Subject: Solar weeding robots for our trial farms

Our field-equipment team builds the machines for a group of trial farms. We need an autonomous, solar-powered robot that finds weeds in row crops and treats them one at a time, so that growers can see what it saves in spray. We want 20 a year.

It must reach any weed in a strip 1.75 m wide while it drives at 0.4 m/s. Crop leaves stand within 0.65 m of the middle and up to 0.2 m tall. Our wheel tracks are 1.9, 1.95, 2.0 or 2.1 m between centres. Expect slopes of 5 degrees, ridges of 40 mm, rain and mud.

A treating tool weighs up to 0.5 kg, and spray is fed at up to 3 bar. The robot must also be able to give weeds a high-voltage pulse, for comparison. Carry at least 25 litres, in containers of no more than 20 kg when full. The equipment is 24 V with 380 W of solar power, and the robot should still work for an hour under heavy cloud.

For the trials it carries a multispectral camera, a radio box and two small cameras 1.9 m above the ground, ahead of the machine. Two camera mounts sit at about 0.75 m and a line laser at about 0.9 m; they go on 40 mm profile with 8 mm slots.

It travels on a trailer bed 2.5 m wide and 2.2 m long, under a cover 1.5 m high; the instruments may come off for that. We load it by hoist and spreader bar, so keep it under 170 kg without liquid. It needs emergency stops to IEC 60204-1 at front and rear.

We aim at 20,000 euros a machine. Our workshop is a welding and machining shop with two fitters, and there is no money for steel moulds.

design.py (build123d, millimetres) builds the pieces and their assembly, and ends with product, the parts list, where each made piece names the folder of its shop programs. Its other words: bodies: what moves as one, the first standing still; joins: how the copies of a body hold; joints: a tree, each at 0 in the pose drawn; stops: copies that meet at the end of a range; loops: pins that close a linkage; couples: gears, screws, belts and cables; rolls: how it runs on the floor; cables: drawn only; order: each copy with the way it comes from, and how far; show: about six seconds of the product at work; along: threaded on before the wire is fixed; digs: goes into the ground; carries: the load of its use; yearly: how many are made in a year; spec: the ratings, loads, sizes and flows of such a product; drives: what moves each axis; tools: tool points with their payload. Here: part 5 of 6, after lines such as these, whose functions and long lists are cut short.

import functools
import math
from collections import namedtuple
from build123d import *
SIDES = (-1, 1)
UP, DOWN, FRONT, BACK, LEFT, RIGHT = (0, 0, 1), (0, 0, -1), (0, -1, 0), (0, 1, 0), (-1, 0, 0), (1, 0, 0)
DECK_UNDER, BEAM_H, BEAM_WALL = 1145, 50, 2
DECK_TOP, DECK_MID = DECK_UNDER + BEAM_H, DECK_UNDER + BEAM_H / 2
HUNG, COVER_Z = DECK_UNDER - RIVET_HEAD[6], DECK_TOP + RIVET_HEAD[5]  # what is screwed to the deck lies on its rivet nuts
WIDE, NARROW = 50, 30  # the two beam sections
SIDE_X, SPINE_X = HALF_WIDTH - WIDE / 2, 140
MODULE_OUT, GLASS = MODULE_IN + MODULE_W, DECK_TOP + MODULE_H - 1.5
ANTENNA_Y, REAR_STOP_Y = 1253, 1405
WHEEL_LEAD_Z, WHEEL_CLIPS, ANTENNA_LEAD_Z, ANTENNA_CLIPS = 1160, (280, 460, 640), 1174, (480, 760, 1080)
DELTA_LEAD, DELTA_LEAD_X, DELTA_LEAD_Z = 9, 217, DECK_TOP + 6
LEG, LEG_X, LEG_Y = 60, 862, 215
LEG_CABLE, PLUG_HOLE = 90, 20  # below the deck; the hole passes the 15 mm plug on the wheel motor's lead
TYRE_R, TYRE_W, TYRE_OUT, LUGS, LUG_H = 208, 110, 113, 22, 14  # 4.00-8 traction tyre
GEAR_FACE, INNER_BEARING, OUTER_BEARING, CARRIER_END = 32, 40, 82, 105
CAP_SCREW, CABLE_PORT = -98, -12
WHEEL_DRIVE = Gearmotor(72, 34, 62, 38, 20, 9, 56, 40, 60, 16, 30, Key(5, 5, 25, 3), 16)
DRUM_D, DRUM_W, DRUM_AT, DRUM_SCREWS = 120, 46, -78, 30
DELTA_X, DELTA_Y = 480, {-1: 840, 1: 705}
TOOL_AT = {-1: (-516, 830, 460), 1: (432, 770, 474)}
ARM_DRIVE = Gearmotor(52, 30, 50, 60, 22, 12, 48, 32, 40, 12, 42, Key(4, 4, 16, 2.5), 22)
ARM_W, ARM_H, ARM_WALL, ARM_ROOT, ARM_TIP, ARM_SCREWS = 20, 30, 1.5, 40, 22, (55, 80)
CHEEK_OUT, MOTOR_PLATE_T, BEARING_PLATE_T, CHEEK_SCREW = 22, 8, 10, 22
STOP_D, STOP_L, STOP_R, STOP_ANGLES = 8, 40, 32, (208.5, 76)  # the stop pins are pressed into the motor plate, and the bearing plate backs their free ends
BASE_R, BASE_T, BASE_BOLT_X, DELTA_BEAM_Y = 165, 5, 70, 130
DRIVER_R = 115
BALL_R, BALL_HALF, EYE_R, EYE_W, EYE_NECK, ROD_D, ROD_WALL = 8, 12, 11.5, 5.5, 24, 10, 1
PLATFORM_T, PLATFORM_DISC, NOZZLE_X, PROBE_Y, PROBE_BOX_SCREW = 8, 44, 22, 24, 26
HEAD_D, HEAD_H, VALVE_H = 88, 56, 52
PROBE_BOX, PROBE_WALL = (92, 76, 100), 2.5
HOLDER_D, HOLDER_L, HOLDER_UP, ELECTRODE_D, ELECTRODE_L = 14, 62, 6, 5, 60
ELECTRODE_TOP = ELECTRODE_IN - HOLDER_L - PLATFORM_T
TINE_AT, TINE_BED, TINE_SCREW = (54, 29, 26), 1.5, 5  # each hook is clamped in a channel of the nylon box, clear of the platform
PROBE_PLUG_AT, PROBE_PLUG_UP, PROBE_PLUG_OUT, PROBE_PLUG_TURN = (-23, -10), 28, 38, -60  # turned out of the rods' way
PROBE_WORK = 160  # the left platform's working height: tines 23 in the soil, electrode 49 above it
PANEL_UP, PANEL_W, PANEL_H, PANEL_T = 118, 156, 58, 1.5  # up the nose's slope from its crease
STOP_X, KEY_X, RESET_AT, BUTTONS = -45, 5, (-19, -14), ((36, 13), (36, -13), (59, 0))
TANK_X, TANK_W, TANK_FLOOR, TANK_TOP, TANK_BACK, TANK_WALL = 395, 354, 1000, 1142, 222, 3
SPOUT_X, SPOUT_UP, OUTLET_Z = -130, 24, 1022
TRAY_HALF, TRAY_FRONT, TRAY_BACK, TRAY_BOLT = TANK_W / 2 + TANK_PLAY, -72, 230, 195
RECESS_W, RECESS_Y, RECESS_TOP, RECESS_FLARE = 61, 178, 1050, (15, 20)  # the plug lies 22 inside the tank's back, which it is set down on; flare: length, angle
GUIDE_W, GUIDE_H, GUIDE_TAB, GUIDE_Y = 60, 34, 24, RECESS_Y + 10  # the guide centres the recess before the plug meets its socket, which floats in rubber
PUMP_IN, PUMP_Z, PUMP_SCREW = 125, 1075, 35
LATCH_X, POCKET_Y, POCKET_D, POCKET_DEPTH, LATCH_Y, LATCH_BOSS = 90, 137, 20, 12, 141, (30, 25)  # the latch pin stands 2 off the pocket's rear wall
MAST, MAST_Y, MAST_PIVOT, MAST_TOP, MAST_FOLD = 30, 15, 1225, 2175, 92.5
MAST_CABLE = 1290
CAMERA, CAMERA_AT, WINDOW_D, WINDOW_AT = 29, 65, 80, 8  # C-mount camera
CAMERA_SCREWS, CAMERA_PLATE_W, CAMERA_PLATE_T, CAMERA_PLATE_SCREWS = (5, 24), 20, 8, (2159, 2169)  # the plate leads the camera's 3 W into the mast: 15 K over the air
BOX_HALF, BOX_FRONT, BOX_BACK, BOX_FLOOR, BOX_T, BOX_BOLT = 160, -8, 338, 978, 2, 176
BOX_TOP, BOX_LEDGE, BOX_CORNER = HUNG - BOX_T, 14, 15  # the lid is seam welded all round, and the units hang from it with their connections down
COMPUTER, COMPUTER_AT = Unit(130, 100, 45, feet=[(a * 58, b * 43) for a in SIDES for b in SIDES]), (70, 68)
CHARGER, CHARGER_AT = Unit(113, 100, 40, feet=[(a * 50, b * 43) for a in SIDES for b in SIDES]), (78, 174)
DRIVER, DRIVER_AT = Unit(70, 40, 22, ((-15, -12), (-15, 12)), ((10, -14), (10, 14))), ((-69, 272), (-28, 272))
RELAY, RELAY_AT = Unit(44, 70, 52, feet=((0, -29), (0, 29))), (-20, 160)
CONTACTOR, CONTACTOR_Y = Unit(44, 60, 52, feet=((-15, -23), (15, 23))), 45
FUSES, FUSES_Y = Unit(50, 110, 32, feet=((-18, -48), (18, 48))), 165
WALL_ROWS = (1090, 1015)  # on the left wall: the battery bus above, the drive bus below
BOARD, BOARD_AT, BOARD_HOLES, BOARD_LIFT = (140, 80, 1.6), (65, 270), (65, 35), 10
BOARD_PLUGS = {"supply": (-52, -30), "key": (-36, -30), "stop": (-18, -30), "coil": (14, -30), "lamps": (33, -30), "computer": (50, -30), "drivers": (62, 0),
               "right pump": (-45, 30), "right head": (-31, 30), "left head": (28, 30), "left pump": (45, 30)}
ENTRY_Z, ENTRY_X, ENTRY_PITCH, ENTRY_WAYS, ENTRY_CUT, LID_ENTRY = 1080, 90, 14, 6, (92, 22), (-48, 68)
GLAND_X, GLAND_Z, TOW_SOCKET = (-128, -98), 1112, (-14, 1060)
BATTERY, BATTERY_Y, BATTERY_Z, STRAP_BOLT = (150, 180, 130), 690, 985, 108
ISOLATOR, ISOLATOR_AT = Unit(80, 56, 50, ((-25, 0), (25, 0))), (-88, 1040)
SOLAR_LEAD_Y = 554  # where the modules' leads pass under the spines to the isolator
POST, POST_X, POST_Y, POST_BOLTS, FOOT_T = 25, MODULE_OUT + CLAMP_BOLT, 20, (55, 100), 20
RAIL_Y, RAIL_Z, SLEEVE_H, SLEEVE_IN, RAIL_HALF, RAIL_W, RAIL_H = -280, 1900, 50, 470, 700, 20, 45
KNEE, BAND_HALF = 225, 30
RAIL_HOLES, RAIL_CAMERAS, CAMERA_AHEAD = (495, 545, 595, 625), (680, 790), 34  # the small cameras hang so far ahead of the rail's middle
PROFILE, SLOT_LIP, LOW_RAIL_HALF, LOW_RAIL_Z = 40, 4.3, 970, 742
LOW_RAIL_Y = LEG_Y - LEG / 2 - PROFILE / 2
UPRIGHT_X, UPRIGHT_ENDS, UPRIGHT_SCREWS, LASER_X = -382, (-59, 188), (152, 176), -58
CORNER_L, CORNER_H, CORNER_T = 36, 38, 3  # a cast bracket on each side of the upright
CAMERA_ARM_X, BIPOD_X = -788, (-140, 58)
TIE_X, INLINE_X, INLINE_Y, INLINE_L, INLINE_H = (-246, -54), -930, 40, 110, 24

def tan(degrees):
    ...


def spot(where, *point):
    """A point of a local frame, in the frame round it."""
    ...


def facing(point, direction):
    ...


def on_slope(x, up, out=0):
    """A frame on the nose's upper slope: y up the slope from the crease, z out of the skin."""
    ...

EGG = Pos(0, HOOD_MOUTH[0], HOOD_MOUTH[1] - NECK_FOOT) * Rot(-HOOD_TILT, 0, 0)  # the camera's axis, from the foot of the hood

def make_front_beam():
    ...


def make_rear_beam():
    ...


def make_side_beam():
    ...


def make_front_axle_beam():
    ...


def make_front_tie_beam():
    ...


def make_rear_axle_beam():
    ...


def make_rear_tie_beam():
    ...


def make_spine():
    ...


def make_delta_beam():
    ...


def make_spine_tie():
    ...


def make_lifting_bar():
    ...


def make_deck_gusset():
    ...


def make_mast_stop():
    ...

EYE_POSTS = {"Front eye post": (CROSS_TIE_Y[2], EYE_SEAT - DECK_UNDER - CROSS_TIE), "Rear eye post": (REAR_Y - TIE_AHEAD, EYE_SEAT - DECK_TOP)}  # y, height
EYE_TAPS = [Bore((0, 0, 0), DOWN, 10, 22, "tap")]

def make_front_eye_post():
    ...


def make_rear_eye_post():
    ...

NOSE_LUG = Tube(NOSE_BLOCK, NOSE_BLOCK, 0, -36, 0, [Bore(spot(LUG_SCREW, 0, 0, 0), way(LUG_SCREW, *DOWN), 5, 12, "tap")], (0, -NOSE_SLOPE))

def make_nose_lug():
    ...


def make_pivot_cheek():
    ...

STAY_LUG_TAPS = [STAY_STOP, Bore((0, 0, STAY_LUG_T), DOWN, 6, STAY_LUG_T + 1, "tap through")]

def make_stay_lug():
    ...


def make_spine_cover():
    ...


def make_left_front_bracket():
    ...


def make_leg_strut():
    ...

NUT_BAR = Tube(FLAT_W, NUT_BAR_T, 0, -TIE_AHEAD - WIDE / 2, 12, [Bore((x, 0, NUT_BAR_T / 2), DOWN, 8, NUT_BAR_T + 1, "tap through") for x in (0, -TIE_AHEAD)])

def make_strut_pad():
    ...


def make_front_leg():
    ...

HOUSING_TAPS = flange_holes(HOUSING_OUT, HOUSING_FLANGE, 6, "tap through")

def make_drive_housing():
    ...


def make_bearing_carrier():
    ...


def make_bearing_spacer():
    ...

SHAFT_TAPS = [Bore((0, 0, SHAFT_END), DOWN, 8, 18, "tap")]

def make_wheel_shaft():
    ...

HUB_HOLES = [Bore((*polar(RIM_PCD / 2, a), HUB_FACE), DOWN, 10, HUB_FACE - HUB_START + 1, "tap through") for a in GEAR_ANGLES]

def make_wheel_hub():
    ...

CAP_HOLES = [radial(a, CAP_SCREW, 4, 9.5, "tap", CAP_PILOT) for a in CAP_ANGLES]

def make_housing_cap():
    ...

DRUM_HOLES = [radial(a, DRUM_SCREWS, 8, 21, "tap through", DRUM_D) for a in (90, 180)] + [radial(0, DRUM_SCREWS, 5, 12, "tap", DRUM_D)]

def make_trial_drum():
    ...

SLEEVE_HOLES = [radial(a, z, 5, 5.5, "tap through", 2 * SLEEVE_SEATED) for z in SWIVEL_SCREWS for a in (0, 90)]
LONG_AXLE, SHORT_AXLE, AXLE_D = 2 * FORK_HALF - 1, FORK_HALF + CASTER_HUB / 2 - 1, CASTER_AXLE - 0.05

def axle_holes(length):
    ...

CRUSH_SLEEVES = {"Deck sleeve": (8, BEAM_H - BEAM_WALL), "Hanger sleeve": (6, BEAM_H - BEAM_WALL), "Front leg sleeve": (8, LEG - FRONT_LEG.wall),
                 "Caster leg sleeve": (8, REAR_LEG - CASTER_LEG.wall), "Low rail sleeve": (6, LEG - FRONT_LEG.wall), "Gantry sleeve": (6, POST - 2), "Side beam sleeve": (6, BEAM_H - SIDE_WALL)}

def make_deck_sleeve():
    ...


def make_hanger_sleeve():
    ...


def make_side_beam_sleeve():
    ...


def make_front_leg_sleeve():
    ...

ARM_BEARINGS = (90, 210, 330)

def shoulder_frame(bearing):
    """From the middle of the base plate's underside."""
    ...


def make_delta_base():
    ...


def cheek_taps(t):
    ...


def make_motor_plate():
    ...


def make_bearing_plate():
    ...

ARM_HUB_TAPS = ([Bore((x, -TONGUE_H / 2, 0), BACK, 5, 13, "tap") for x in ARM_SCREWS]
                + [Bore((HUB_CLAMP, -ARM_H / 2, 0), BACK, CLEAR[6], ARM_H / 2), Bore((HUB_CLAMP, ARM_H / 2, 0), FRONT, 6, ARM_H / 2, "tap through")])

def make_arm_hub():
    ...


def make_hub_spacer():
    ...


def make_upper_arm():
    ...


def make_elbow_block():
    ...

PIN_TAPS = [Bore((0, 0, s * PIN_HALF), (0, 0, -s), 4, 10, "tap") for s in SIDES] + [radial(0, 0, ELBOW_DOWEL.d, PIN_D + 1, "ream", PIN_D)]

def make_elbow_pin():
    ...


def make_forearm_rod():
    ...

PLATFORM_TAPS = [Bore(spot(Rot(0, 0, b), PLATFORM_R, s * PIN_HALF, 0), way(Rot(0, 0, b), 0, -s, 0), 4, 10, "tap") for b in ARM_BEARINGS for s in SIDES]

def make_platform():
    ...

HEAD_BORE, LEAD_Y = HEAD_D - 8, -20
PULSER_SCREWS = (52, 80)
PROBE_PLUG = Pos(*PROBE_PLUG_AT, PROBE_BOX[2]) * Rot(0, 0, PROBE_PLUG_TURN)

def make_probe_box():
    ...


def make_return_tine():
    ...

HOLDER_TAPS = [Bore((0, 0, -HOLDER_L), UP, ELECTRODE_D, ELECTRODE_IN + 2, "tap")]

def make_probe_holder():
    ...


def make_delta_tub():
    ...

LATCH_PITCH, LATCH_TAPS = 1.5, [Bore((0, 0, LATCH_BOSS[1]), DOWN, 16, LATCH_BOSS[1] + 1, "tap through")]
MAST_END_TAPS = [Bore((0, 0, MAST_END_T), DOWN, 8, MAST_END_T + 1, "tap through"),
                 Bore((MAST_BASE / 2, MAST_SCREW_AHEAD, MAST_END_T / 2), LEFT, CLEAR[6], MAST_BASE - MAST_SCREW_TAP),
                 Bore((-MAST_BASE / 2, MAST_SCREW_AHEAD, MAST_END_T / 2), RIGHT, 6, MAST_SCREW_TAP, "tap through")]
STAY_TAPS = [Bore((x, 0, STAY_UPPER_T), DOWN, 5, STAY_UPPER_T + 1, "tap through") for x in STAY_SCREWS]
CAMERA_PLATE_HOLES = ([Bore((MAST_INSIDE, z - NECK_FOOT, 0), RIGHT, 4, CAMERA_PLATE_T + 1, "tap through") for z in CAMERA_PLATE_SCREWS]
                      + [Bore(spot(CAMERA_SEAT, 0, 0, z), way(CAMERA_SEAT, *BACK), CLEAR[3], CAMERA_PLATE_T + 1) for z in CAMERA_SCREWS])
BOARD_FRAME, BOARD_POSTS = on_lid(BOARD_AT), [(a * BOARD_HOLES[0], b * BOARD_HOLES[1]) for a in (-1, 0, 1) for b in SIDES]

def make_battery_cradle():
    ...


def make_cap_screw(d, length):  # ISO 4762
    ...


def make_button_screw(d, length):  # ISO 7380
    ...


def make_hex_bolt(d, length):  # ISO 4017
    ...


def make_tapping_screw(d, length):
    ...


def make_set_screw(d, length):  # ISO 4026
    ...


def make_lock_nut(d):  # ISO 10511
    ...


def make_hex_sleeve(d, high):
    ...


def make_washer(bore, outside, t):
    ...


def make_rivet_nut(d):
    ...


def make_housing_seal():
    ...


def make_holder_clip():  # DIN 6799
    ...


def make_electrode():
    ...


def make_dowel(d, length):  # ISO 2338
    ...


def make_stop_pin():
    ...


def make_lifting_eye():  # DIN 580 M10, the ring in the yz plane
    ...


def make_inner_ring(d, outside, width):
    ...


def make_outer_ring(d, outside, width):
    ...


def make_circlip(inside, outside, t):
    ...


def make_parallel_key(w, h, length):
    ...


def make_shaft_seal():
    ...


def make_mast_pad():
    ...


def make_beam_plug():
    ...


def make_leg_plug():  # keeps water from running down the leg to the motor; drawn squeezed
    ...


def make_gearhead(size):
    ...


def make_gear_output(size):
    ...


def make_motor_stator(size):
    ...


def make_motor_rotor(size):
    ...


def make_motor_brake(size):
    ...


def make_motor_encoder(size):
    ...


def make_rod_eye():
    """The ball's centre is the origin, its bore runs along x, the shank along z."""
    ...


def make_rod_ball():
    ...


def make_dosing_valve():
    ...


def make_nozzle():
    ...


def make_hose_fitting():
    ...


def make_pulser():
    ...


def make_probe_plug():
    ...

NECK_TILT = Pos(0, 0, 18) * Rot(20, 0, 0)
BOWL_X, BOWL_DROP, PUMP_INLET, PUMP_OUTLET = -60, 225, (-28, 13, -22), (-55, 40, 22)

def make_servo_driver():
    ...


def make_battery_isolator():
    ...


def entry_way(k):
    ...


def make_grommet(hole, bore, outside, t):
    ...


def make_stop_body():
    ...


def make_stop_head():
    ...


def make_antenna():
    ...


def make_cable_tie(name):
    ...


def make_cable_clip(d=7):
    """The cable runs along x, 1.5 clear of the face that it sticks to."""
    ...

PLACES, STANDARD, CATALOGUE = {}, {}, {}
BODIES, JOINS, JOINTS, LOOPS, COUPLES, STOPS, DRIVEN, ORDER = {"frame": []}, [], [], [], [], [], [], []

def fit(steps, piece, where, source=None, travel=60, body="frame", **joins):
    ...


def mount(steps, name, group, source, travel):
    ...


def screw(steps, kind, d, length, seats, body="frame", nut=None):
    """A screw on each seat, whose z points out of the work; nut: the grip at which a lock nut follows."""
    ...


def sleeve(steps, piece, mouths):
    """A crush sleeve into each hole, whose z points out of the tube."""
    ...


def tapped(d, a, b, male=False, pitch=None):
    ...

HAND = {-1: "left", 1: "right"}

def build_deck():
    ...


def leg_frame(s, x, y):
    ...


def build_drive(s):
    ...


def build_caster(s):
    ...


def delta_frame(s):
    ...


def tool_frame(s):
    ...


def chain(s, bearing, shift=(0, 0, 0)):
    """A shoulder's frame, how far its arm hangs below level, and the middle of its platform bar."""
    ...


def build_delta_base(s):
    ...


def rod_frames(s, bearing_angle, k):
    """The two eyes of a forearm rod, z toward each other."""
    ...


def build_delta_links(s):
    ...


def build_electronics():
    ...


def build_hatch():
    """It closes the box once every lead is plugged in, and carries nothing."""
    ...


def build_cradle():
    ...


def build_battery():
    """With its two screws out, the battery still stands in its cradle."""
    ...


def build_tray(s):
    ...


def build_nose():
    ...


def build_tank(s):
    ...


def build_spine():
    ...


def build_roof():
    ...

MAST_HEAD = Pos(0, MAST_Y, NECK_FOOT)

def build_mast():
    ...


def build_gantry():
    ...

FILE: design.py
def build_low_rail():
    steps, post, face = [], [], LOW_RAIL_Y - PROFILE / 2
    in_slot = lambda x, k: Plane((x, LOW_RAIL_Y + k * (PROFILE / 2 - SLOT_LIP), LOW_RAIL_Z), x_dir=RIGHT, z_dir=(0, k, 0)).location
    fit(steps, "Low rail", Pos(0, LOW_RAIL_Y, LOW_RAIL_Z))
    for x, k in [(LEG_X, 1), (-LEG_X, 1), (BIPOD_X[1], -1), (BIPOD_X[0], -1), (UPRIGHT_X + PROFILE, -1), (UPRIGHT_X, -1), (UPRIGHT_X - PROFILE, -1), (CAMERA_ARM_X, -1)]:
        fit(steps, "Slot nut", in_slot(x, k), LEFT, LOW_RAIL_HALF + x + 20)
    front = face - PROFILE
    fit(post, "Rail upright", Pos(0, 0, LOW_RAIL_Z) * leg_frame(1, UPRIGHT_X, face - PROFILE / 2))
    for z in UPRIGHT_SCREWS:
        fit(post, "Slot nut", Plane((UPRIGHT_X, front + SLOT_LIP, LOW_RAIL_Z + z), x_dir=UP, z_dir=FRONT).location, UP)
    for s in SIDES:
        fit(post, "Slot nut", Plane((UPRIGHT_X + s * (PROFILE / 2 - SLOT_LIP), face - PROFILE / 2, LOW_RAIL_Z), x_dir=UP, z_dir=(s, 0, 0)).location, DOWN, 80)
    fit(post, "Laser plate", Pos(UPRIGHT_X, front, LOW_RAIL_Z) * Rot(90, 0, 0), FRONT, 20)
    screw(post, "Button screw", 6, 12, [facing((UPRIGHT_X, front - 3, LOW_RAIL_Z + z), FRONT) for z in UPRIGHT_SCREWS])
    fit(post, "Line laser", Pos(UPRIGHT_X + LASER_X, front - 3, LOW_RAIL_Z), FRONT, 20)
    screw(post, "Button screw", 4, 10, [facing((UPRIGHT_X + LASER_X, front, LOW_RAIL_Z + z), BACK) for z in UPRIGHT_SCREWS])
    mount(steps, "upright", post, FRONT, 20)
    screw(steps, "Bolt", 6, 50, [facing((UPRIGHT_X, front, LOW_RAIL_Z), FRONT)])
    for s in SIDES:
        corner = Plane((UPRIGHT_X + s * PROFILE / 2, face, LOW_RAIL_Z), x_dir=(s, 0, 0), z_dir=(0, 0, -s)).location
        fit(steps, "Corner bracket", corner, (s, 0, 0), 40)
        screw(steps, "Button screw", 6, 12, [corner * facing((PROFILE / 2, CORNER_T, 0), BACK), corner * facing((CORNER_T, PROFILE / 2, 0), RIGHT)])
    fit(steps, "Camera arm", Pos(CAMERA_ARM_X, face, LOW_RAIL_Z), FRONT, 20)
    fit(steps, "Camera bipod", Pos(0, face, LOW_RAIL_Z), FRONT, 20)
    screw(steps, "Cap screw", 6, 30, [facing((x, face - 20, LOW_RAIL_Z), FRONT) for x in (CAMERA_ARM_X, *BIPOD_X)])
    sleeve(ORDER, "Low rail sleeve", [facing((s * LEG_X, LEG_Y - s * LEG / 2, LOW_RAIL_Z), (0, -s, 0)) for s in SIDES])
    mount(ORDER, "low rail", steps, DOWN, 60)
    screw(ORDER, "Bolt", 6, 70, [facing((s * LEG_X, LEG_Y + LEG / 2, LOW_RAIL_Z), BACK) for s in SIDES])


build_deck()
build_spine()
build_cradle()
for hand in SIDES:
    build_delta_base(hand)
    build_delta_links(hand)
    build_drive(hand)
    build_caster(hand)
build_electronics()
for hand in SIDES:
    build_tray(hand)
build_mast()
build_roof()
build_gantry()
build_nose()
build_hatch()
build_battery()
build_low_rail()
for hand in SIDES:
    build_tank(hand)


# Harness and hoses

CABLES = []
TIGHT, EASY, SLACK = 3.3, 9, 20
HOSE, POWER, LIVE, SIGNAL = "#c9c39a plastic", "black rubber", "red rubber", "dark grey rubber"


def lead(d, finish, *way_points):
    """A cable along rounded corners. A body's name, or a bend radius in diameters, holds for the points after it."""
    body, bend, bodies, radii, points = "frame", TIGHT, [], [], []
    for item in way_points:
        if isinstance(item, str):
            body = item
        elif isinstance(item, (int, float)):
            bend = item
        else:
            bodies.append(body)
            radii.append(bend * d)
            points.append(Vector(item))
    legs = [b - a for a, b in zip(points, points[1:])]
    wanted = [0] + [radius * tan(a.get_angle(b) / 2) for a, b, radius in zip(legs, legs[1:], radii[1:])] + [0]
    room = [min(1, (leg.length - 1) / (wanted[k] + wanted[k + 1] + 1e-6)) for k, leg in enumerate(legs)]
    backs = [0] + [wanted[k + 1] * min(room[k:k + 2]) for k in range(len(legs) - 1)] + [0]
    through = []
    for k, leg in enumerate(legs):
        along = leg.normalized()
        for n, sense in ((k, 1), (k + 1, -1)):
            through.append([bodies[n], [round(v, 2) for v in points[n] + along * sense * backs[n]], [round(v, 4) for v in along]])
    CABLES.append({"d": d, "finish": finish, "through": through})


def on_board(plug, z):
    """Up from that height into one of the control board's sockets."""
    x, y, face = spot(BOARD_FRAME, *BOARD_PLUGS[plug], BOARD_LIFT + BOARD[2])
    return (x, y, z), (x, y, face)


def on_unit(unit, x, y, z):
    """Up from that height into a unit that hangs from the lid."""
    return (x, y, z), (x, y, BOX_TOP - unit.h)


def rear_way(s, k, y, z=ENTRY_Z):
    return s * (ENTRY_X + entry_way(k)), y, z


def up_from_computer(k, z):
    """The leads through the lid hang in loops, one inside the other."""
    x, y, low = LID_ENTRY[0] + entry_way(k), LID_ENTRY[1], 1061 + 7 * min(k, 3)
    return *on_unit(COMPUTER, 38 - 8 * min(k, 3), y, low)[::-1], (x, y, low), (x, y, z)


FUSE_FACE, FUSE_MID, CONTACTOR_FACE = FUSES.h - BOX_HALF, FUSES.h / 2 - BOX_HALF, CONTACTOR.h - BOX_HALF
DRIVE_BUS_Z = WALL_ROWS[1] + 13
RELAY_ROWS = [RELAY_AT[0] + s * 14 for s in SIDES]
LINE, LOAD = SOLAR_LEAD_Y, SOLAR_LEAD_Y - 26  # the isolator's two rows of terminals


def on_isolator(x, row, z):
    return (ISOLATOR_AT[0] + x, row, z), (ISOLATOR_AT[0] + x, row, ISOLATOR_AT[1] + ISOLATOR.d / 2)


def wire_battery():
    pole, high, (minus, plus) = -65, BATTERY_Z + BATTERY[2] + 8, GLAND_X
    upper, lower = WALL_ROWS
    lead(8, LIVE, (pole, BATTERY_Y - 55, high), (ISOLATOR_AT[0] - 10, BATTERY_Y - 55, high), *on_isolator(-10, LINE, high))
    lead(8, LIVE, *on_isolator(10, LOAD, GLAND_Z)[::-1], (plus, 440, GLAND_Z), (plus, 300, GLAND_Z), (plus, 205, upper + 16), (FUSE_FACE, 205, upper + 16))
    lead(8, POWER, (pole, BATTERY_Y + 55, high), (minus, BATTERY_Y + 55, high), (minus, 440, GLAND_Z), (minus, 310, GLAND_Z), (FUSE_MID, 250, upper + 12), (FUSE_MID, FUSES_Y + FUSES.d / 2, upper + 12))
    for z in WALL_ROWS:
        lead(8, LIVE, (FUSE_MID, FUSES_Y - FUSES.d / 2, z), (FUSE_MID, CONTACTOR_Y + CONTACTOR.d / 2, z))
    for finish, unit, y in ((LIVE, CONTACTOR, CONTACTOR_Y), (POWER, FUSES, FUSES_Y)):
        lead(8, finish, (FUSE_MID, y, upper - unit.w / 2), (FUSE_MID, y, lower + unit.w / 2))


def wire_box():
    bus, ((left, _), (right, _)) = WALL_ROWS[0] - 12, DRIVER_AT
    lead(6, POWER, *on_isolator(-30, LOAD, 1096)[::-1], (-104, 378, 1096), rear_way(-1, 3, 352), rear_way(-1, 3, 322), rear_way(-1, 3, 228, 1046), *on_unit(CHARGER, 112, 180, 1046))
    for y, finish in ((195, POWER), (202, LIVE)):
        lead(5, finish, (FUSE_FACE, y, bus), *on_unit(CHARGER, 42, y, bus))
    lead(5, POWER, (FUSE_FACE, 118, bus), (-90, 118, bus), *on_unit(COMPUTER, 14, 80, bus))
    lead(5, POWER, (FUSE_FACE, 214, 1090), (-100, 214, 1090), (98, 220, 1090), *on_board("supply", 1090))
    lead(4, SIGNAL, *on_unit(COMPUTER, 46, 78, 1054)[::-1], *on_board("computer", 1054))
    for x, y in ((left, 212), (right, 200)):
        lead(7, POWER, (FUSE_FACE, y, DRIVE_BUS_Z), (x - 36, y, DRIVE_BUS_Z), *on_unit(DRIVER, x, 246, DRIVE_BUS_Z))
    lead(4, SIGNAL, *on_unit(DRIVER, left + 8, 275, 1104)[::-1], *on_unit(DRIVER, right - 4, 275, 1104))
    lead(3, SIGNAL, *on_unit(DRIVER, right + 8, 275, 1104)[::-1], *on_board("drivers", 1104))
    for x, y in ((left - 3, 212), (left + 3, 204)):  # the CAN pairs of the two delta cables, broken out at the drive fuse block
        lead(3, SIGNAL, (FUSE_FACE, y, 1012), (x, y, 1012), *on_unit(DRIVER, x, 262, 1012))
    lead(4, SIGNAL, (TOW_SOCKET[0], BOX_BACK - 10, TOW_SOCKET[1]), *on_unit(DRIVER, TOW_SOCKET[0], 293, TOW_SOCKET[1]))
    for plug, y in (("stop", 162), ("coil", 175)):
        lead(4, SIGNAL, *on_unit(RELAY, RELAY_ROWS[1], y, 1068)[::-1], *on_board(plug, 1068))
    for y, low, z in ((135, 1050, bus), (148, DRIVE_BUS_Z, DRIVE_BUS_Z)):  # each contactor's coil and mirror contact have a lead of their own
        lead(4, SIGNAL, *on_unit(RELAY, RELAY_ROWS[0], y, low)[::-1], (-60, CONTACTOR_Y, low), (-88, CONTACTOR_Y, z), (CONTACTOR_FACE, CONTACTOR_Y, z))


def wire_nose():
    behind = lambda x, y, depth: spot(on_slope(x, PANEL_UP + y, PANEL_T - depth), 0, 0, 0)
    runs = (((STOP_X, 0), 42, 84, on_unit(RELAY, RELAY_ROWS[1], 135, 1068)), (RESET_AT, 16, 70, on_unit(RELAY, RELAY_ROWS[1], 148, 1068)),
            ((KEY_X, 0), 38, 62, on_board("key", ENTRY_Z)), (BUTTONS[2], 16, 56, [(ENTRY_X + entry_way(3), 125, 1060), *on_board("lamps", 1060)]))
    for k, (at, depth, straight, goal) in enumerate(runs):
        x = ENTRY_X + entry_way(k)
        lead(4, SIGNAL, behind(*at, depth), behind(*at, straight), (x, BOX_FRONT - 30 - 6 * k, ENTRY_Z), (x, 95, ENTRY_Z), *goal)
    for x, y in BUTTONS[:2]:
        near = (BUTTONS[2][0] - 2, math.copysign(3.5, y))
        lead(2, SIGNAL, behind(x, y, 16), behind(x, y, 28), behind(*near, 28), behind(*near, 16))


def wire_side(s):
    out = lambda *points: [(s * x, y, z) for x, y, z in points]
    pump, port, beam_back = s * (TANK_X - PUMP_IN), LEG_X + CABLE_PORT + 9, LEG_Y + WIDE / 2 + 5
    hole_z, outlet = DECK_UNDER - LEG_CABLE, TYRE_R + WHEEL_DRIVE.body / 2 + 4.5
    lead(7, POWER, *on_unit(DRIVER, DRIVER_AT[s > 0][0], 285, ENTRY_Z)[::-1], *[rear_way(s, 1, 285)] * (s > 0), rear_way(s, 1, 398),
         *out((232, 398, ENTRY_Z), (232, 398, WHEEL_LEAD_Z), (232, beam_back, WHEEL_LEAD_Z), (680, beam_back, WHEEL_LEAD_Z), (680, beam_back + 50, WHEEL_LEAD_Z),
              (700, beam_back + 50, hole_z - 50), (775, beam_back + 17, hole_z - 50), (790, LEG_Y, hole_z), (LEG_X + 4, LEG_Y, hole_z),  # a drip loop, and slack for the widest track
              (LEG_X + 12, LEG_Y + 15, 900), (LEG_X + 12, LEG_Y + 15, 500), (port, LEG_Y, 320), (port, LEG_Y, outlet), (LEG_X + GEAR_FACE - WHEEL_DRIVE.gear - 2, LEG_Y, outlet)))
    lead(6, POWER, *out((580, 378, DECK_TOP + 8), (580, 378, 1180), (202, 378, 1180), (202, LINE, 1180), (202, LINE, DECK_UNDER - 5)), *on_isolator(s * 30, LINE, DECK_UNDER - 5))
    spare = [(165, 360, ENTRY_Z), (180, 305, 1040), SLACK, (330, 305, 1020), (400, 305, 908), (480, 305, 908), (530, 305, 990), (450, 305, ENTRY_Z), TIGHT]  # the right lead's spare length hangs in a loop
    lead(4, SIGNAL, *from_board(s, "pump", 5, 1100), rear_way(s, 5, 360), *spare * (s > 0), (pump + 25, 305 if s > 0 else 360, ENTRY_Z), (pump + 25, TRAY_BACK + 48, ENTRY_Z))
    x, y, z = Vector(pump, TRAY_BACK + 2, PUMP_Z) + PUMP_INLET
    lead(6, HOSE, *out((TANK_X, GUIDE_Y + 13, OUTLET_Z), (TANK_X, y, OUTLET_Z)), (x, y, OUTLET_Z), (x, y, z))  # close along the tray's back and under the pump, out of the elbow's reach
    lead(6, HOSE, HAND[s] + " tank", *out((TANK_X, RECESS_Y - TANK_WALL, OUTLET_Z), (TANK_X, RECESS_Y - 17, OUTLET_Z), (TANK_X + 45, 130, TANK_FLOOR + TANK_WALL + 3)))  # pick-up


def from_board(s, load, k, z):
    """From a socket on the board's rear edge to the inside of a rear entry."""
    below, socket = on_board(f"{HAND[s]} {load}", z + 10 * (s > 0))
    lane = rear_way(s, k, socket[1])
    return [socket, below, *[(lane[0] + 18, socket[1], z)] * (s < 0), lane]


def along_chain(s, off):
    """Down through the delta's middle, in a slack loop to the first arm, round the elbow in a bight, and along one rod."""
    shoulder, drop, _ = chain(s, ARM_BEARINGS[0])
    base, arm, rod = delta_frame(s), shoulder * Rot(0, 0, -drop), rod_frames(s, ARM_BEARINGS[0], 1)[0]
    under, beside = -ARM_H / 2 - 4, -ROD_D / 2 - 6
    return [spot(base, off, 22, 74 + off), spot(base, off, 22, -40), spot(base, off, 0, -90), EASY, spot(base, off, 0, -270), f"{HAND[s]} arm 1", spot(arm, 110, -160, off), spot(arm, 240, under, off),
            spot(arm, 500, under, off), spot(arm, 500, -115, 20 + off), f"{HAND[s]} rod 1b", spot(rod, beside + off, 0, 150), spot(rod, beside + off, 0, 330), HAND[s] + " platform"]

def wire_delta(s):
    base, top = delta_frame(s), tool_frame(s) * Pos(0, 0, PLATFORM_T / 2)
    at_driver = lambda n, r, off, z=-DRIVER.h / 2: spot(base * Rot(0, 0, ARM_BEARINGS[n] + 60), r, off, z)
    face, head = DRIVER_R - DRIVER.w / 2, s * (TANK_X - PUMP_IN) + PUMP_OUTLET[0]
    fuse = [(FUSE_FACE, 150, DRIVE_BUS_Z), rear_way(s, 2, 150, DRIVE_BUS_Z), rear_way(s, 2, 225, 1060)] if s < 0 else [(FUSE_FACE, 186, DRIVE_BUS_Z), (-45, 186, DRIVE_BUS_Z), rear_way(s, 2, 250, DRIVE_BUS_Z)]
    lead(DELTA_LEAD, POWER, *fuse, rear_way(s, 2, 315), rear_way(s, 2, 388), (s * DELTA_LEAD_X, 388, ENTRY_Z), (s * DELTA_LEAD_X, 388, DELTA_LEAD_Z), (s * DELTA_LEAD_X, DELTA_Y[s] - 70, DELTA_LEAD_Z),
         at_driver(0, 4, 0, DELTA_LEAD_Z - DECK_UNDER + BASE_T), at_driver(0, 4, 0), at_driver(0, face, 0))
    for n in (0, 1):
        lead(DELTA_LEAD, POWER, at_driver(n, face, 12), at_driver(n, 12 / tan(60), 12), at_driver(n + 1, face, -12))
    for n, bearing_angle in enumerate(ARM_BEARINGS):
        socket = lambda up: spot(base * shoulder_frame(bearing_angle), 0, ARM_DRIVE.body / 2 + 7 + up, -78)
        lead(6, POWER, at_driver(n, 105, -15, -DRIVER.h), at_driver(n, 105, -15, -DRIVER.h - 9), socket(9), socket(0))
    lead(6, HOSE, (head, 272, PUMP_Z + 22), (head, 272, DECK_TOP + 14), *along_chain(s, -3.5), spot(top, 22, 0, 330), spot(top, 0, 0, 130), spot(top, 0, 0, HEAD_H + 8))
    plug = lambda out, up=0: spot(top * PROBE_PLUG, -PROBE_PLUG_OUT - out, 0, PROBE_PLUG_UP + up)
    end = [plug(12, 60), TIGHT, plug(16), plug(0)] if s < 0 else [spot(top, 0, LEAD_Y, 130), spot(top, 0, LEAD_Y, 20)]
    lead(4, SIGNAL, *from_board(s, "head", 4, 1093), rear_way(s, 4, 368), (s * 186, 368, ENTRY_Z), (s * 186, 368, DECK_TOP + 22), *along_chain(s, 3.5), spot(top, 32, LEAD_Y, 330), *end)


def wire_sensors():
    in_hood = lambda y, z: spot(MAST_HEAD, 0, y, z)
    on_axis = lambda z: spot(MAST_HEAD * EGG, 0, 0, CAMERA_AT + CAMERA + z)
    lead(4, SIGNAL, *up_from_computer(5, 1165), (104, LID_ENTRY[1], 1165), (104, LID_ENTRY[1], 1200), (50, 110, 1250), "mast", (0, 70, MAST_CABLE), (0, MAST_Y - 8, MAST_CABLE),
         in_hood(-8, -120), in_hood(5.5, -20), in_hood(5.5, 60), in_hood(-2, 100), in_hood(-3, 146), on_axis(21), on_axis(5))
    beside, under = SPINE_X - WIDE / 2 - 5, DECK_UNDER - 7
    along_spine = lambda s: [rear_way(s, 0, 326), rear_way(s, 0, 362), (s * beside, 450, ANTENNA_LEAD_Z), (s * beside, 1140, ANTENNA_LEAD_Z), (s * beside, 1185, under)]
    lead(4, SIGNAL, *on_unit(COMPUTER, 62, 60, 1053)[::-1], rear_way(1, 0, 290, 1053), *along_spine(1), (0, ANTENNA_Y, under), (0, ANTENNA_Y, COVER_Z - 12))
    lead(4, SIGNAL, *on_unit(RELAY, RELAY_ROWS[0], 175, 1068)[::-1], rear_way(-1, 0, 290, 1068), *along_spine(-1), (0, REAR_STOP_Y, under), (0, REAR_STOP_Y, COVER_Z - 40))


def wire_trial():
    top = lambda *point: spot(tool_frame(-1) * Pos(0, 0, PLATFORM_T / 2), *point)
    lead(3, SIGNAL, "left platform", top(6, -19, 12), top(24, -19, 12), top(24, -19, 70), top(24, PROBE_BOX[1] / 2 - 22.5, 70))
    lead(4, LIVE, "left platform", top(0, PROBE_Y, 44), top(0, PROBE_Y, ELECTRODE_TOP))
    lead(4, SIGNAL, "left platform", top(*PROBE_PLUG_AT, PROBE_BOX[2] - 12), top(*PROBE_PLUG_AT, 72), top(0, LEAD_Y, 44), top(0, LEAD_Y, 20))
    for s in SIDES:
        x, y, z = TINE_AT
        lead(2, POWER, "left platform", top(s * 26, y, 44), top(s * 26, y, z), top(s * (x - 18), y, z))
    laser, x = (UPRIGHT_X + LASER_X, LOW_RAIL_Y - 1.5 * PROFILE - 12), ENTRY_X + entry_way(5)
    lead(4, SIGNAL, *on_unit(COMPUTER, x, 45, ENTRY_Z)[::-1], (x, BOX_FRONT - 24, ENTRY_Z), (x, BOX_FRONT - 24, 970), (-BOX_HALF - 30, BOX_FRONT - 24, 970), (*laser, 970), (*laser, LOW_RAIL_Z + UPRIGHT_ENDS[1]))
    x, on_rail, ahead = ENTRY_X + entry_way(4), LOW_RAIL_Z + PROFILE / 2 + 3, LOW_RAIL_Y - PROFILE / 2 - 10
    lead(4, POWER, *on_unit(COMPUTER, x, 45, ENTRY_Z)[::-1], (x, BOX_FRONT - 32, ENTRY_Z), (x, BOX_FRONT - 32, 985), (265, BOX_FRONT - 32, 985), (265, 105, 985), SLACK, (262, 125, 868),
         (205, LOW_RAIL_Y - 12, on_rail), EASY, (120, LOW_RAIL_Y - 12, on_rail), (95, ahead, on_rail), (BIPOD_X[1] + 19, ahead, on_rail))

    def onto_deck(k):
        z, x = 1168 + 7 * k, -122 + 10 * k
        return *up_from_computer(k, z), (x, LID_ENTRY[1], z), (x, LID_ENTRY[1], 1250 + 40 * k)

    camera_under, behind, ahead = RAIL_Z + SLEEVE_H / 2 - 32, RAIL_Y + RAIL_W / 2 + 2.3, RAIL_Y - POST / 2 - 16
    camera_y = RAIL_Y - CAMERA_AHEAD + 8
    outer, inner = (-x for x in RAIL_CAMERAS[::-1])
    lead(4, "#d8d6bc plastic", *onto_deck(0), SLACK, (-330, 110, 1236), (-700, 110, 1234), (-930, 80, 1250), (-870, 30, 1272), (-818, -30, 1336), (-816, -90, 1442), (-856, -145, 1526),
         (-800, -190, 1609), (-808, -215, 1669), (-784, -240, 1735), (-830, -250, 1776), (-876, -262, 1750), (-820, -276, 1740), (outer, camera_y, 1770), (outer, camera_y, camera_under))
    lead(6, POWER, *onto_deck(1), EASY, (-200, 90, 1280), (-300, 90, 1306), (-370, 90, 1250), (-480, 90, 1272), (-560, 60, 1240), (-625, 60, 1296), (-705, 50, 1276), (-790, INLINE_Y, GLASS + INLINE_H / 2),
         (INLINE_X + INLINE_L / 2, INLINE_Y, GLASS + INLINE_H / 2))
    drum = -LEG_X - DRUM_AT - DRUM_SCREWS
    lead(6, POWER, (INLINE_X - INLINE_L / 2, INLINE_Y, GLASS + INLINE_H / 2), (-1050, INLINE_Y + 4, GLASS + INLINE_H / 2), (-1107, 44, 1238), EASY, (-1107, 50, 1140), (-1071, 80, 1026), (-979, 130, 915), (-890, 140, 890),
         (-806, 158, 826), (-818, 196, 776), (-824, 195, 547), (-803, 200, 428), (drum, LEG_Y, 330), (drum, LEG_Y, TYRE_R + DRUM_D / 2 + 2))
    lead(4, "#a8402c rubber", *onto_deck(2), SLACK, (-90, -20, 1340), (-22, -25, 1400), (-20, -25, 1557), (-46, -70, 1607), (-60, -140, 1685), (-46, -180, 1741), TIGHT, (-BAND_HALF - 6, behind, 1860), (-BAND_HALF - 6, behind, RAIL_Z), (-420, behind, RAIL_Z),
         (-416, behind, 1690), (-452, ahead, 1690), (-452, ahead, RAIL_Z - 14))
    lead(3, "#a8402c rubber", (-520, ahead, RAIL_Z - 14), EASY, (-520, ahead, 1780), (-590, ahead, 1800), (-590, ahead, RAIL_Z - 30))
    lead(3, SIGNAL, (-606, ahead, RAIL_Z - 30), EASY, (-606, ahead, 1780), (inner, camera_y, 1780), (inner, camera_y, camera_under))


wire_battery()
wire_box()
wire_nose()
wire_sensors()
wire_trial()
for hand in SIDES:
    wire_side(hand)
    wire_delta(hand)

def threads(holes):
    return [tapped(h.d, h.at, tuple(Vector(h.at) + Vector(h.along) * h.depth)) for h in holes if h.kind.startswith("tap")]


def made(material, finish, *names):
    return {name: {"folder": name.lower().replace(" ", "_"), "material": material, "finish": finish} for name in names}


def unit_taps(unit):
    return [tapped(4, (*tap, 0), (*tap, 10)) for tap in unit.taps]


def bought(name, material, finish, grams, *taps):
    return {"bought": name, "material": material, "finish": finish, "grams": grams, **({"threads": list(taps)} if taps else {})}


TUBE, PLATE, BAR = "aluminium 6063-T6", "aluminium 5052-H32", "aluminium 6061-T6"
BLACK, GREEN = "#1c1d20 paint", "#5cbe34 paint"
PIECES = {
    **made(TUBE, BLACK, "Front beam", "Rear beam", "Side beam", "Front axle beam", "Front tie beam", "Rear axle beam", "Rear tie beam", "Spine", "Delta beam", "Spine tie",
           "Deck gusset", "Front leg", "Caster leg", "Mast tube", "Mast collar", "Mast beam"),
    **made(TUBE, "aluminium", "Upper arm", "Gantry post", "Gantry arm", "Gantry knee", "Rail sleeve", "Top rail", "Rail band", "Low rail", "Rail upright", "Module clamp"),
    **made(TUBE, "light grey paint", "Box corner"),
    **made(TUBE, BLACK, "Axle spacer"),
    **made(PLATE, BLACK, "Pivot cheek", "Stay lug", "Spine cover", "Mast end", "Mast brace", "Left tank tray", "Right tank tray", "Tank guide", "Battery cradle"),
    **made(PLATE, GREEN, "Left front bracket", "Right front bracket", "Left rear bracket", "Right rear bracket", "Leg strut"),
    **made(PLATE, "light grey paint", "Electronics box", "Box lid", "Service hatch", "Battery strap"),
    **made(PLATE, "aluminium", "Delta base", "Control panel", "Mast stay", "Stay foot", "Laser plate", "Nose shelf"),
    **made(BAR, BLACK, "Nose lug", "Latch boss", "Nut bar", "Mast stop", "Lifting bar", *EYE_POSTS),
    **made(BAR, GREEN, "Backing bar", "Strut pad"),
    **made(BAR, BLACK, "Drive housing", "Bearing carrier", "Housing cap", "Swivel sleeve", "Trial drum"),
    **made(BAR, "aluminium", "Bearing spacer", "Hub spacer", "Motor plate", "Bearing plate", "Arm hub", "Elbow block", "Elbow pin", "Platform", "Gantry foot", "Camera plate", "Camera bracket"),
    **made("steel C45", "zinc steel", "Wheel shaft", "Wheel hub", "Long axle", "Short axle"),
    **made("structural steel S355", BLACK, "Swivel spindle"),
    **made("mild steel S235", BLACK, "Hoop fork", "Half fork", "Axle block"),
    **made("stainless steel 304", "stainless steel", *CRUSH_SLEEVES),
    **made("stainless spring steel 301", "stainless steel", "Return tine"),
    **made("foam", "black rubber", "Hatch gasket"),
    **made("acetal (POM)", "black plastic", "Head cover", "Probe holder"),
    **made("ASA", "#2a2c33 plastic", "Nose", "Delta tub"),
    **made("HDPE", "#34363c plastic", "Tank"),
    **made("PA12", GREEN, "Left hood", "Right hood"),
    **made("PA12", "grey plastic", "Probe box"),
    **made("FR4", "green", "Control board"),
    **CATALOGUE,
    "Electrode": {"bought": f"ROD M{ELECTRODE_D}x{ELECTRODE_L}", "finish": "stainless steel"},
    "Holder clip": {"bought": "DIN6799 9"},
    "Housing seal": {"bought": "ORING 69x3"},
    "Stop pin": {"bought": f"ISO2338 {STOP_D}x{STOP_L}"},
    "Mast pad": bought("self-adhesive rubber buffer 20 x 5.5", "rubber", "black rubber", 2),
    "Spring stack": bought("five disc springs DIN 2093 A 20, 20 x 10.2 x 1.1, stainless", "stainless spring steel 301", "steel", 10),
    "Lifting eye": bought("eye bolt DIN 580 M10, 230 kg", "steel", "blackened steel", 93, tapped(10, (0, 0, 0), (0, 0, -17), True)),
    "Forearm rod": bought("pultruded carbon tube 10 x 8, cut to length", "carbon fibre", "black plastic", 31),
    "Slot nut": bought("T-slot nut for profile, slot 8, M6, steel", "mild steel", "zinc steel", 14, tapped(6, (0, 0, 1.2), (0, 0, -6.4))),
    "Corner bracket": bought("cast corner bracket 36 x 36 x 38 for profile, slot 8", "aluminium", "aluminium", 30),
    "Shaft seal": bought("rotary shaft seal 30 x 47 x 7, type AS, nbr", "rubber", "black rubber", 16),
    "Beam plug": bought("ribbed tube plug 50 x 30", "LDPE", "black plastic", 8),
    "Leg plug": bought("closed-cell foam plug 75 x 75 x 20", "foam", "black rubber", 6),
    "Drive rim": bought("pneumatic wheel 4.00-8, traction tread, 416 x 110, four holes on 100, 200 kg", "mild steel S235", "#d5d8de paint", 1900),
    "Drive tyre": bought("pneumatic wheel 4.00-8, traction tread, 416 x 110, four holes on 100, 200 kg", "rubber", "#3a3836 rubber", 2900),
    "Caster rim": bought("pneumatic wheel 3.50-8, ribbed, 366 x 98, bore 20, 120 kg", "PA6-GF30", "white plastic", 650),
    "Caster tyre": bought("pneumatic wheel 3.50-8, ribbed, 366 x 98, bore 20, 120 kg", "rubber", "#77736e rubber", 1500),
    "Caster bearings": bought("pneumatic wheel 3.50-8, ribbed, 366 x 98, bore 20, 120 kg", "bearing steel", "steel", 200),
    "Rod eye": bought("polymer rod end, high misalignment 45 degrees, bore 4, bonding shank 8", "PA6-GF30", "black plastic", 4),
    "Rod ball": bought("polymer rod end, high misalignment 45 degrees, bore 4, bonding shank 8", "aluminium", "#e6e2d6 paint", 3),
    "Dosing valve": bought("twin 2/2 solenoid dosing valve 24 V 3 W, 3 bar, FKM", "aluminium", "black paint", 110,
                           tapped(10, (0, 0, VALVE_H), (0, 0, VALVE_H - 12), pitch=1), *[tapped(8, (s * NOZZLE_X, 0, 0), (s * NOZZLE_X, 0, 10), pitch=1) for s in SIDES]),
    "Nozzle": bought("anti-drip spot nozzle M8 x 1, thread coated with sealant", "stainless steel 316", "steel", 9, tapped(8, (0, 0, 0), (0, 0, -PLATFORM_T - 8), True, 1)),
    "Hose fitting": bought("push-in fitting M10 x 1 for 6 mm hose, thread coated with sealant", "stainless steel 316", "bright steel", 14, tapped(10, (0, 0, 0), (0, 0, -14), True, 1)),
    "Pulser": bought("potted high-voltage pulse module 24 V 15 W, output isolated from its supply, with earth-loop monitor and its signal output", "epoxy", "black plastic", 90,
                     *[tapped(4, (0, PROBE_BOX[1] / 2 - 2.5, z), (0, PROBE_BOX[1] / 2 - 12.5, z)) for z in PULSER_SCREWS]),
    "Probe plug": bought("angled plug M12, 5 poles, on its panel socket, IP67", "PA6", "black plastic", 20, tapped(12, (0, 0, 0), (0, 0, -12), True, 1)),
    "Filler neck": bought("spin-weld filler neck 44, angled 20 degrees", "HDPE", "black plastic", 35, tapped(44, spot(NECK_TILT, 0, 0, 26), spot(NECK_TILT, 0, 0, 44), True, 4)),
    "Filler cap": bought("tank cap 44 with gasket and liquid-tight membrane vent", "HDPE", "black plastic", 45, tapped(44, (0, 0, -17), (0, 0, 0), pitch=4)),
    "Tank stopper": bought("push-in stopper 12 with knob", "TPE", "red plastic", 12),
    "Tank plug": bought("push-in sealing plug 12", "TPE", "black plastic", 1),
    "Latch body": bought("index plunger M16x1.5, pin 8, travel 8, with rest position", "zinc steel", "zinc steel", 35, tapped(16, (0, 0, -1), (0, 0, -26), True, LATCH_PITCH)),
    "Latch pin": bought("index plunger M16x1.5, pin 8, travel 8, with rest position", "steel", "black plastic", 35),
    "Coupling plug": bought("spin-weld self-sealing coupling plug, 5 mm", "HDPE", "white plastic", 4),
    "Coupling socket": bought("bulkhead self-sealing coupling socket M16 x 1 for 6 mm hose", "PP", "white plastic", 8, tapped(16, (0, 0, 0), (0, 0, 13), True, 1)),
    "Pump": bought("diaphragm pump 24 V 12 W, 3 bar, with regulator, filter and sediment bowl", "PP", "#1f3c3c plastic", 560, *[tapped(5, (s * PUMP_SCREW, 0, 0), (s * PUMP_SCREW, 9, 0)) for s in SIDES]),
    "Module frame": bought("framed solar panel 24 V 190 W, 1320 x 930 x 35", "aluminium", BLACK, 2100),
    "Module laminate": bought("framed solar panel 24 V 190 W, 1320 x 930 x 35", "glass", "#5d7191 paint", 11400),
    "Computer": bought("fanless vision computer 24 V 20 W with RTK receiver, modem, wireless, CAN and a 5 V converter for its sensors", "aluminium", BLACK, 850),
    "Solar charger": bought("MPPT solar charger 75 V to 24 V 15 A", "aluminium", "blue paint", 500),
    "Servo driver": bought("brushless servo driver 24 V 10 A, 20 A peak, CAN, brake output", "aluminium", "dark grey paint", 90, *unit_taps(DRIVER)),
    "Contactor": bought("DC contactor 100 A, mirror contact, 24 V coil with economiser, 1.3 A to pull in and 0.12 A to hold", "PBT", "black plastic", 260),
    "Safety relay": bought("two-channel safety relay 24 V 2 W, instant and 0.5 s delayed contacts 6 A, cross-fault detection, monitored reset, feedback loop", "PA6", "yellow plastic", 170),
    "Fuse block": bought("covered fuse block 32 V 100 A, four blade fuses, with return bus", "PBT", "black plastic", 180),
    "Drive fuse block": bought("covered fuse block 32 V 100 A, blade fuses 2 x 20 A and 2 x 15 A, with return bus", "PBT", "black plastic", 180),
    "Battery isolator": bought("three-pole isolator and circuit breaker 80 V, common trip, 80 A and 2 x 15 A, IP67", "PBT", "black plastic", 300, *unit_taps(ISOLATOR)),
    "Cable gland": bought("cable gland M16 x 1.5 for 8 mm, IP68", "PA6", "black plastic", 7, tapped(16, (0, 0, 0), (0, 0, -8), True, 1.5)),
    "Tow socket": bought("panel socket M12, 4 poles, with cap, IP67", "brass", "nickel", 20, tapped(12, (0, 0, 0), (0, 0, -12), True, 1)),
    "Battery": bought("LiFePO4 battery 25.6 V 20 Ah, 60 A, 100 A peak, IP65, with terminal covers, BMS protection and thermistor", "ABS", "dark grey plastic", 5600),
    "Cable clip": bought("self-adhesive cable clip, to 7 mm", "PA6", "black plastic", 1),
    "Battery pad": bought("self-adhesive closed-cell foam pad 160 x 38 x 10", "foam", "black rubber", 9),
    "Side pad": bought("self-adhesive closed-cell foam pad 36 x 20 x 5", "foam", "black rubber", 1),
    "Hood vent": bought("push-in membrane vent 6, IP67", "PA6", "black plastic", 1),
    "Reset button": bought("momentary push button 12 mm, 24 V, IP67", "PA6", "green plastic", 6, tapped(12, (0, 0, 0), (0, 0, -16), True, 1)),
    "Stop body": bought("emergency stop button 22 mm, 40 mm head, twist release, 2 NC, one-piece", "PA6", "yellow plastic", 35, tapped(22, (0, 0, 0), (0, 0, -13), True, 1.5)),
    "Stop head": bought("emergency stop button 22 mm, 40 mm head, twist release, 2 NC, one-piece", "PA6", "red plastic", 14),
    "Key switch": bought("key switch 22 mm, two positions, 24 V 10 A", "PA6", "black plastic", 45, tapped(22, (0, 0, 0), (0, 0, -13), True, 1.5)),
    "Status lamp": bought("LED panel lamp 12 mm, 24 V 0.3 W", "PC", "black plastic", 6, tapped(12, (0, 0, 0), (0, 0, -16), True, 1)),
    "Camera": bought("megapixel colour camera 29 mm with C-mount lens, 5 V 3 W, case to 65 C", "aluminium", "black paint", 140, *[tapped(3, (-CAMERA / 2, 0, z), (5 - CAMERA / 2, 0, z)) for z in CAMERA_SCREWS]),
    "Hood window": bought("glass disc 80 x 2", "glass", "clear", 25),
    "Antenna": bought("RTK GNSS antenna with compass, 5 V 0.3 W, stud M16 x 1", "ASA", "white plastic", 220, tapped(16, (0, 0, 0), (0, 0, -14), True, 1)),
    "Stay pin": bought("ball lock pin 8 x 45", "stainless steel", "steel", 35),
    "Trial camera": bought("miniature camera 5 V 1 W", "aluminium", "black paint", 60, tapped(6, (0, 0, 0), (0, 0, -11))),
    "Radio box": bought("radio link and light sensor 5 V 2 W", "ASA", "white plastic", 320, *[tapped(6, (x, 0, 0), (x, -13, 0)) for x in (-15, 15)]),
    "Spectral camera": bought("multispectral camera 5 V 4 W", "aluminium", "#23252e paint", 420, *[tapped(6, (x, 0, 0), (x, -13, 0)) for x in (-25, 25)]),
    "Camera arm": bought("articulated camera arm with action camera", "aluminium", "black paint", 700),
    "Camera bipod": bought("two-legged camera mount with action camera", "aluminium", "black paint", 750),
    "Inline plug": bought("in-line cable coupler, single pole", "PA6", "#e8864a plastic", 70),
    "Line laser": bought("line laser module 5 V 0.2 W", "aluminium", "black paint", 40, *[tapped(4, (0, 0, z), (0, -10, z)) for z in UPRIGHT_SCREWS]),
}
for piece, cut in {"Nose lug": NOSE_LUG.holes, "Stay lug": STAY_LUG_TAPS, "Nut bar": NUT_BAR.holes, "Drive housing": HOUSING_TAPS, "Wheel shaft": SHAFT_TAPS, "Wheel hub": HUB_HOLES, "Housing cap": CAP_HOLES, "Trial drum": DRUM_HOLES, "Swivel sleeve": SLEEVE_HOLES,
                   "Long axle": axle_holes(LONG_AXLE), "Short axle": axle_holes(SHORT_AXLE), "Motor plate": cheek_taps(MOTOR_PLATE_T), "Bearing plate": cheek_taps(BEARING_PLATE_T),
                   "Arm hub": ARM_HUB_TAPS, "Probe holder": HOLDER_TAPS, "Elbow pin": PIN_TAPS, "Platform": PLATFORM_TAPS, "Mast end": MAST_END_TAPS,
                   "Mast stay": STAY_TAPS, "Camera plate": CAMERA_PLATE_HOLES, **dict.fromkeys(EYE_POSTS, EYE_TAPS)}.items():
    PIECES[piece]["threads"] = threads(cut)
PIECES["Latch boss"]["threads"] = [tapped(16, (0, 0, 0), (0, 0, LATCH_BOSS[1]), pitch=LATCH_PITCH)]


PROBE_STROKE = PROBE_WORK - TOOL_AT[-1][2]


def aim(left, right):
    """Shoulder angles that move the two platforms so far from where they stand."""
    angles = {}
    for s, shift in zip(SIDES, (left, right)):
        for n, bearing_angle in enumerate(ARM_BEARINGS, 1):
            angles[f"{HAND[s]} shoulder {n}"] = round(chain(s, bearing_angle, shift)[1] - chain(s, bearing_angle)[1], 1)
    return angles


def copies(piece, shape):
    return [where * shape for where in PLACES[piece]]


if __name__ == "__main__":
    assembly = Compound(children=[
        *copies("Front beam", make_front_beam()),  # Front beam
        *copies("Side beam", make_side_beam()),  # Side beam
        *copies("Rear beam", make_rear_beam()),  # Rear beam
        *copies("Front axle beam", make_front_axle_beam()),  # Front axle beam
        *copies("Rear tie beam", make_rear_tie_beam()),  # Rear tie beam
        *copies("Front tie beam", make_front_tie_beam()),  # Front tie beam
        *copies("Rear axle beam", make_rear_axle_beam()),  # Rear axle beam
        *copies("Spine", make_spine()),  # Spine
        *copies("Deck gusset", make_deck_gusset()),  # Deck gusset
        *copies("Delta beam", make_delta_beam()),  # Delta beam
        *copies("Spine tie", make_spine_tie()),  # Spine tie
        *copies("Lifting bar", make_lifting_bar()),  # Lifting bar
        *copies("Stay lug", make_stay_lug()),  # Stay lug
        *copies("Front eye post", make_front_eye_post()),  # Front eye post
        *copies("Rear eye post", make_rear_eye_post()),  # Rear eye post
        *copies("Pivot cheek", make_pivot_cheek()),  # Pivot cheek
        *copies("Mast stop", make_mast_stop()),  # Mast stop
        *copies("Nose lug", make_nose_lug()),  # Nose lug
        *copies("Beam plug", make_beam_plug()),  # Beam plug
        *copies("Rivet nut M6", make_rivet_nut(6)),  # Rivet nut M6
        *copies("Rivet nut M5", make_rivet_nut(5)),  # Rivet nut M5
        *copies("Deck sleeve", make_deck_sleeve()),  # Deck sleeve
        *copies("Cable clip", make_cable_clip()),  # Cable clip
        *copies("Large cable clip", make_cable_clip(9)),  # Large cable clip
        *copies("Side beam sleeve", make_side_beam_sleeve()),  # Side beam sleeve
        *copies("Hanger sleeve", make_hanger_sleeve()),  # Hanger sleeve
        *copies("Mast pad", make_mast_pad()),  # Mast pad
        *copies("Spine cover", make_spine_cover()),  # Spine cover
        *copies("Button screw M5x16", make_button_screw(5, 16)),  # Button screw M5x16
        *copies("Lifting eye", make_lifting_eye()),  # Lifting eye
        *copies("Stop body", make_stop_body()),  # Stop body
        *copies("Stop head", make_stop_head()),  # Stop head
        *copies("Panel nut M22", make_hex_sleeve(22, 4)),  # Panel nut M22
        *copies("Antenna", make_antenna()),  # Antenna
        *copies("Panel nut M16", make_hex_sleeve(16, 4)),  # Panel nut M16
        *copies("Battery cradle", make_battery_cradle()),  # Battery cradle
        *copies("Battery isolator", make_battery_isolator()),  # Battery isolator
        *copies("Button screw M4x10", make_button_screw(4, 10)),  # Button screw M4x10
        *copies("Cap screw M6x20", make_cap_screw(6, 20)),  # Cap screw M6x20
        *copies("Delta base", make_delta_base()),  # Delta base
        *copies("Motor plate", make_motor_plate()),  # Motor plate
        *copies("Stop pin", make_stop_pin()),  # Stop pin
        *copies("Dowel 4x12", make_dowel(4, 12)),  # Dowel 4x12
        *copies("Arm gearhead", make_gearhead("arm")),  # Arm gearhead
        *copies("Arm gear output", make_gear_output("arm")),  # Arm gear output
        *copies("Arm motor stator", make_motor_stator("arm")),  # Arm motor stator
        *copies("Arm motor rotor", make_motor_rotor("arm")),  # Arm motor rotor
        *copies("Arm brake", make_motor_brake("arm")),  # Arm brake
        *copies("Arm encoder", make_motor_encoder("arm")),  # Arm encoder
        *copies("Key 4x4x16", make_parallel_key(4, 4, 16)),  # Key 4x4x16
        *copies("Arm hub", make_arm_hub()),  # Arm hub
        *copies("Hub spacer", make_hub_spacer()),  # Hub spacer
        *copies("Bearing plate", make_bearing_plate()),  # Bearing plate
        *copies("Outer ring 6001", make_outer_ring(12, 28, 8)),  # Outer ring 6001
        *copies("Inner ring 6001", make_inner_ring(12, 28, 8)),  # Inner ring 6001
        *copies("Cap screw M6x25", make_cap_screw(6, 25)),  # Cap screw M6x25
        *copies("Cap screw M5x16", make_cap_screw(5, 16)),  # Cap screw M5x16
        *copies("Servo driver", make_servo_driver()),  # Servo driver
        *copies("Button screw M4x12", make_button_screw(4, 12)),  # Button screw M4x12
        *copies("Bolt M8x70", make_hex_bolt(8, 70)),  # Bolt M8x70
        *copies("Large washer M8", make_washer(8.4, 24, 2)),  # Large washer M8
        *copies("Lock nut M8", make_lock_nut(8)),  # Lock nut M8
        *copies("Delta tub", make_delta_tub()),  # Delta tub
        *copies("Tub grommet", make_grommet(20, 15, 24, 2.6)),  # Tub grommet
        *copies("Large washer M5", make_washer(5.3, 15, 1.2)),  # Large washer M5
        *copies("Button screw M5x20", make_button_screw(5, 20)),  # Button screw M5x20
        *copies("Platform", make_platform()),  # Platform
        *copies("Dosing valve", make_dosing_valve()),  # Dosing valve
        *copies("Nozzle", make_nozzle()),  # Nozzle
        *copies("Fitting spacer", make_washer(10.2, 16, 4)),  # Fitting spacer
        *copies("Hose fitting", make_hose_fitting()),  # Hose fitting
        *copies("Probe holder", make_probe_holder()),  # Probe holder
        *copies("Holder clip", make_holder_clip()),  # Holder clip
        *copies("Lock nut M4", make_lock_nut(4)),  # Lock nut M4
        *copies("Electrode", make_electrode()),  # Electrode
        *copies("Lock nut M5", make_lock_nut(5)),  # Lock nut M5
        *copies("Probe box", make_probe_box()),  # Probe box
        *copies("Hose grommet", make_grommet(10, 6, 14, 2.5)),  # Hose grommet
        *copies("Pulser", make_pulser()),  # Pulser
        *copies("Probe plug", make_probe_plug()),  # Probe plug
        *copies("Return tine", make_return_tine()),  # Return tine
        *copies("Tapping screw 2.9x16", make_tapping_screw(2.9, 16)),  # Tapping screw 2.9x16
        *copies("Upper arm", make_upper_arm()),  # Upper arm
        *copies("Elbow block", make_elbow_block()),  # Elbow block
        *copies("Elbow pin", make_elbow_pin()),  # Elbow pin
        *copies("Dowel 3x20", make_dowel(3, 20)),  # Dowel 3x20
        *copies("Button screw M5x12", make_button_screw(5, 12)),  # Button screw M5x12
        *copies("Arm tie", make_cable_tie("Arm tie")),  # Arm tie
        *copies("Forearm rod", make_forearm_rod()),  # Forearm rod
        *copies("Rod eye", make_rod_eye()),  # Rod eye
        *copies("Rod ball", make_rod_ball()),  # Rod ball
        *copies("Cap screw M4x30", make_cap_screw(4, 30)),  # Cap screw M4x30
        *copies("Rod tie", make_cable_tie("Rod tie")),  # Rod tie
        *copies("Bearing carrier", make_bearing_carrier()),  # Bearing carrier
        *copies("Housing seal", make_housing_seal()),  # Housing seal
        *copies("Outer ring 6005", make_outer_ring(25, 47, 12)),  # Outer ring 6005
        *copies("Inner ring 6005", make_inner_ring(25, 47, 12)),  # Inner ring 6005
        *copies("Bearing spacer", make_bearing_spacer()),  # Bearing spacer
        *copies("Bore circlip 47", make_circlip(41, 49.5, 1.75)),  # Bore circlip 47
        *copies("Wheel shaft", make_wheel_shaft()),  # Wheel shaft
        *copies("Shaft seal", make_shaft_seal()),  # Shaft seal
        *copies("Shaft circlip 25", make_circlip(23.9, 29.9, 1.2)),  # Shaft circlip 25
        *copies("Wheel gearhead", make_gearhead("wheel")),  # Wheel gearhead
        *copies("Wheel gear output", make_gear_output("wheel")),  # Wheel gear output
        *copies("Wheel motor stator", make_motor_stator("wheel")),  # Wheel motor stator
        *copies("Wheel motor rotor", make_motor_rotor("wheel")),  # Wheel motor rotor
        *copies("Wheel brake", make_motor_brake("wheel")),  # Wheel brake
        *copies("Wheel encoder", make_motor_encoder("wheel")),  # Wheel encoder
        *copies("Key 5x5x25", make_parallel_key(5, 5, 25)),  # Key 5x5x25
        *copies("Bonded washer M5", make_washer(5.7, 10, 1)),  # Bonded washer M5
        *copies("Cap screw M5x85", make_cap_screw(5, 85)),  # Cap screw M5x85
        *copies("Front leg", make_front_leg()),  # Front leg
        *copies("Drive housing", make_drive_housing()),  # Drive housing
        *copies("Dowel 6x16", make_dowel(6, 16)),  # Dowel 6x16
        *copies("Leg grommet", make_grommet(20, 7, 24, 2.5)),  # Leg grommet
        *copies("Leg plug", make_leg_plug()),  # Leg plug
        *copies("Drain valve", make_grommet(8, 3, 12, 3)),  # Drain valve
        *copies("Trial drum", make_trial_drum()),  # Trial drum
        *copies("Set screw M8x16", make_set_screw(8, 16)),  # Set screw M8x16
        *copies("Button screw M5x10", make_button_screw(5, 10)),  # Button screw M5x10
        *copies("Housing cap", make_housing_cap()),  # Housing cap
        *copies("Key 6x6x28", make_parallel_key(6, 6, 28)),  # Key 6x6x28
        *copies("Wheel hub", make_wheel_hub()),  # Wheel hub
        *copies("Shaft end washer", make_washer(8.4, 36, 4)),  # Shaft end washer
        *copies("Bolt M8x20", make_hex_bolt(8, 20)),  # Bolt M8x20
        *copies("Front leg sleeve", make_front_leg_sleeve()),  # Front leg sleeve
        *copies("Left front bracket", make_left_front_bracket()),  # Left front bracket
        *copies("Leg strut", make_leg_strut()),  # Leg strut
        *copies("Bolt M8x80", make_hex_bolt(8, 80)),  # Bolt M8x80
        *copies("Strut pad", make_strut_pad()),  # Strut pad
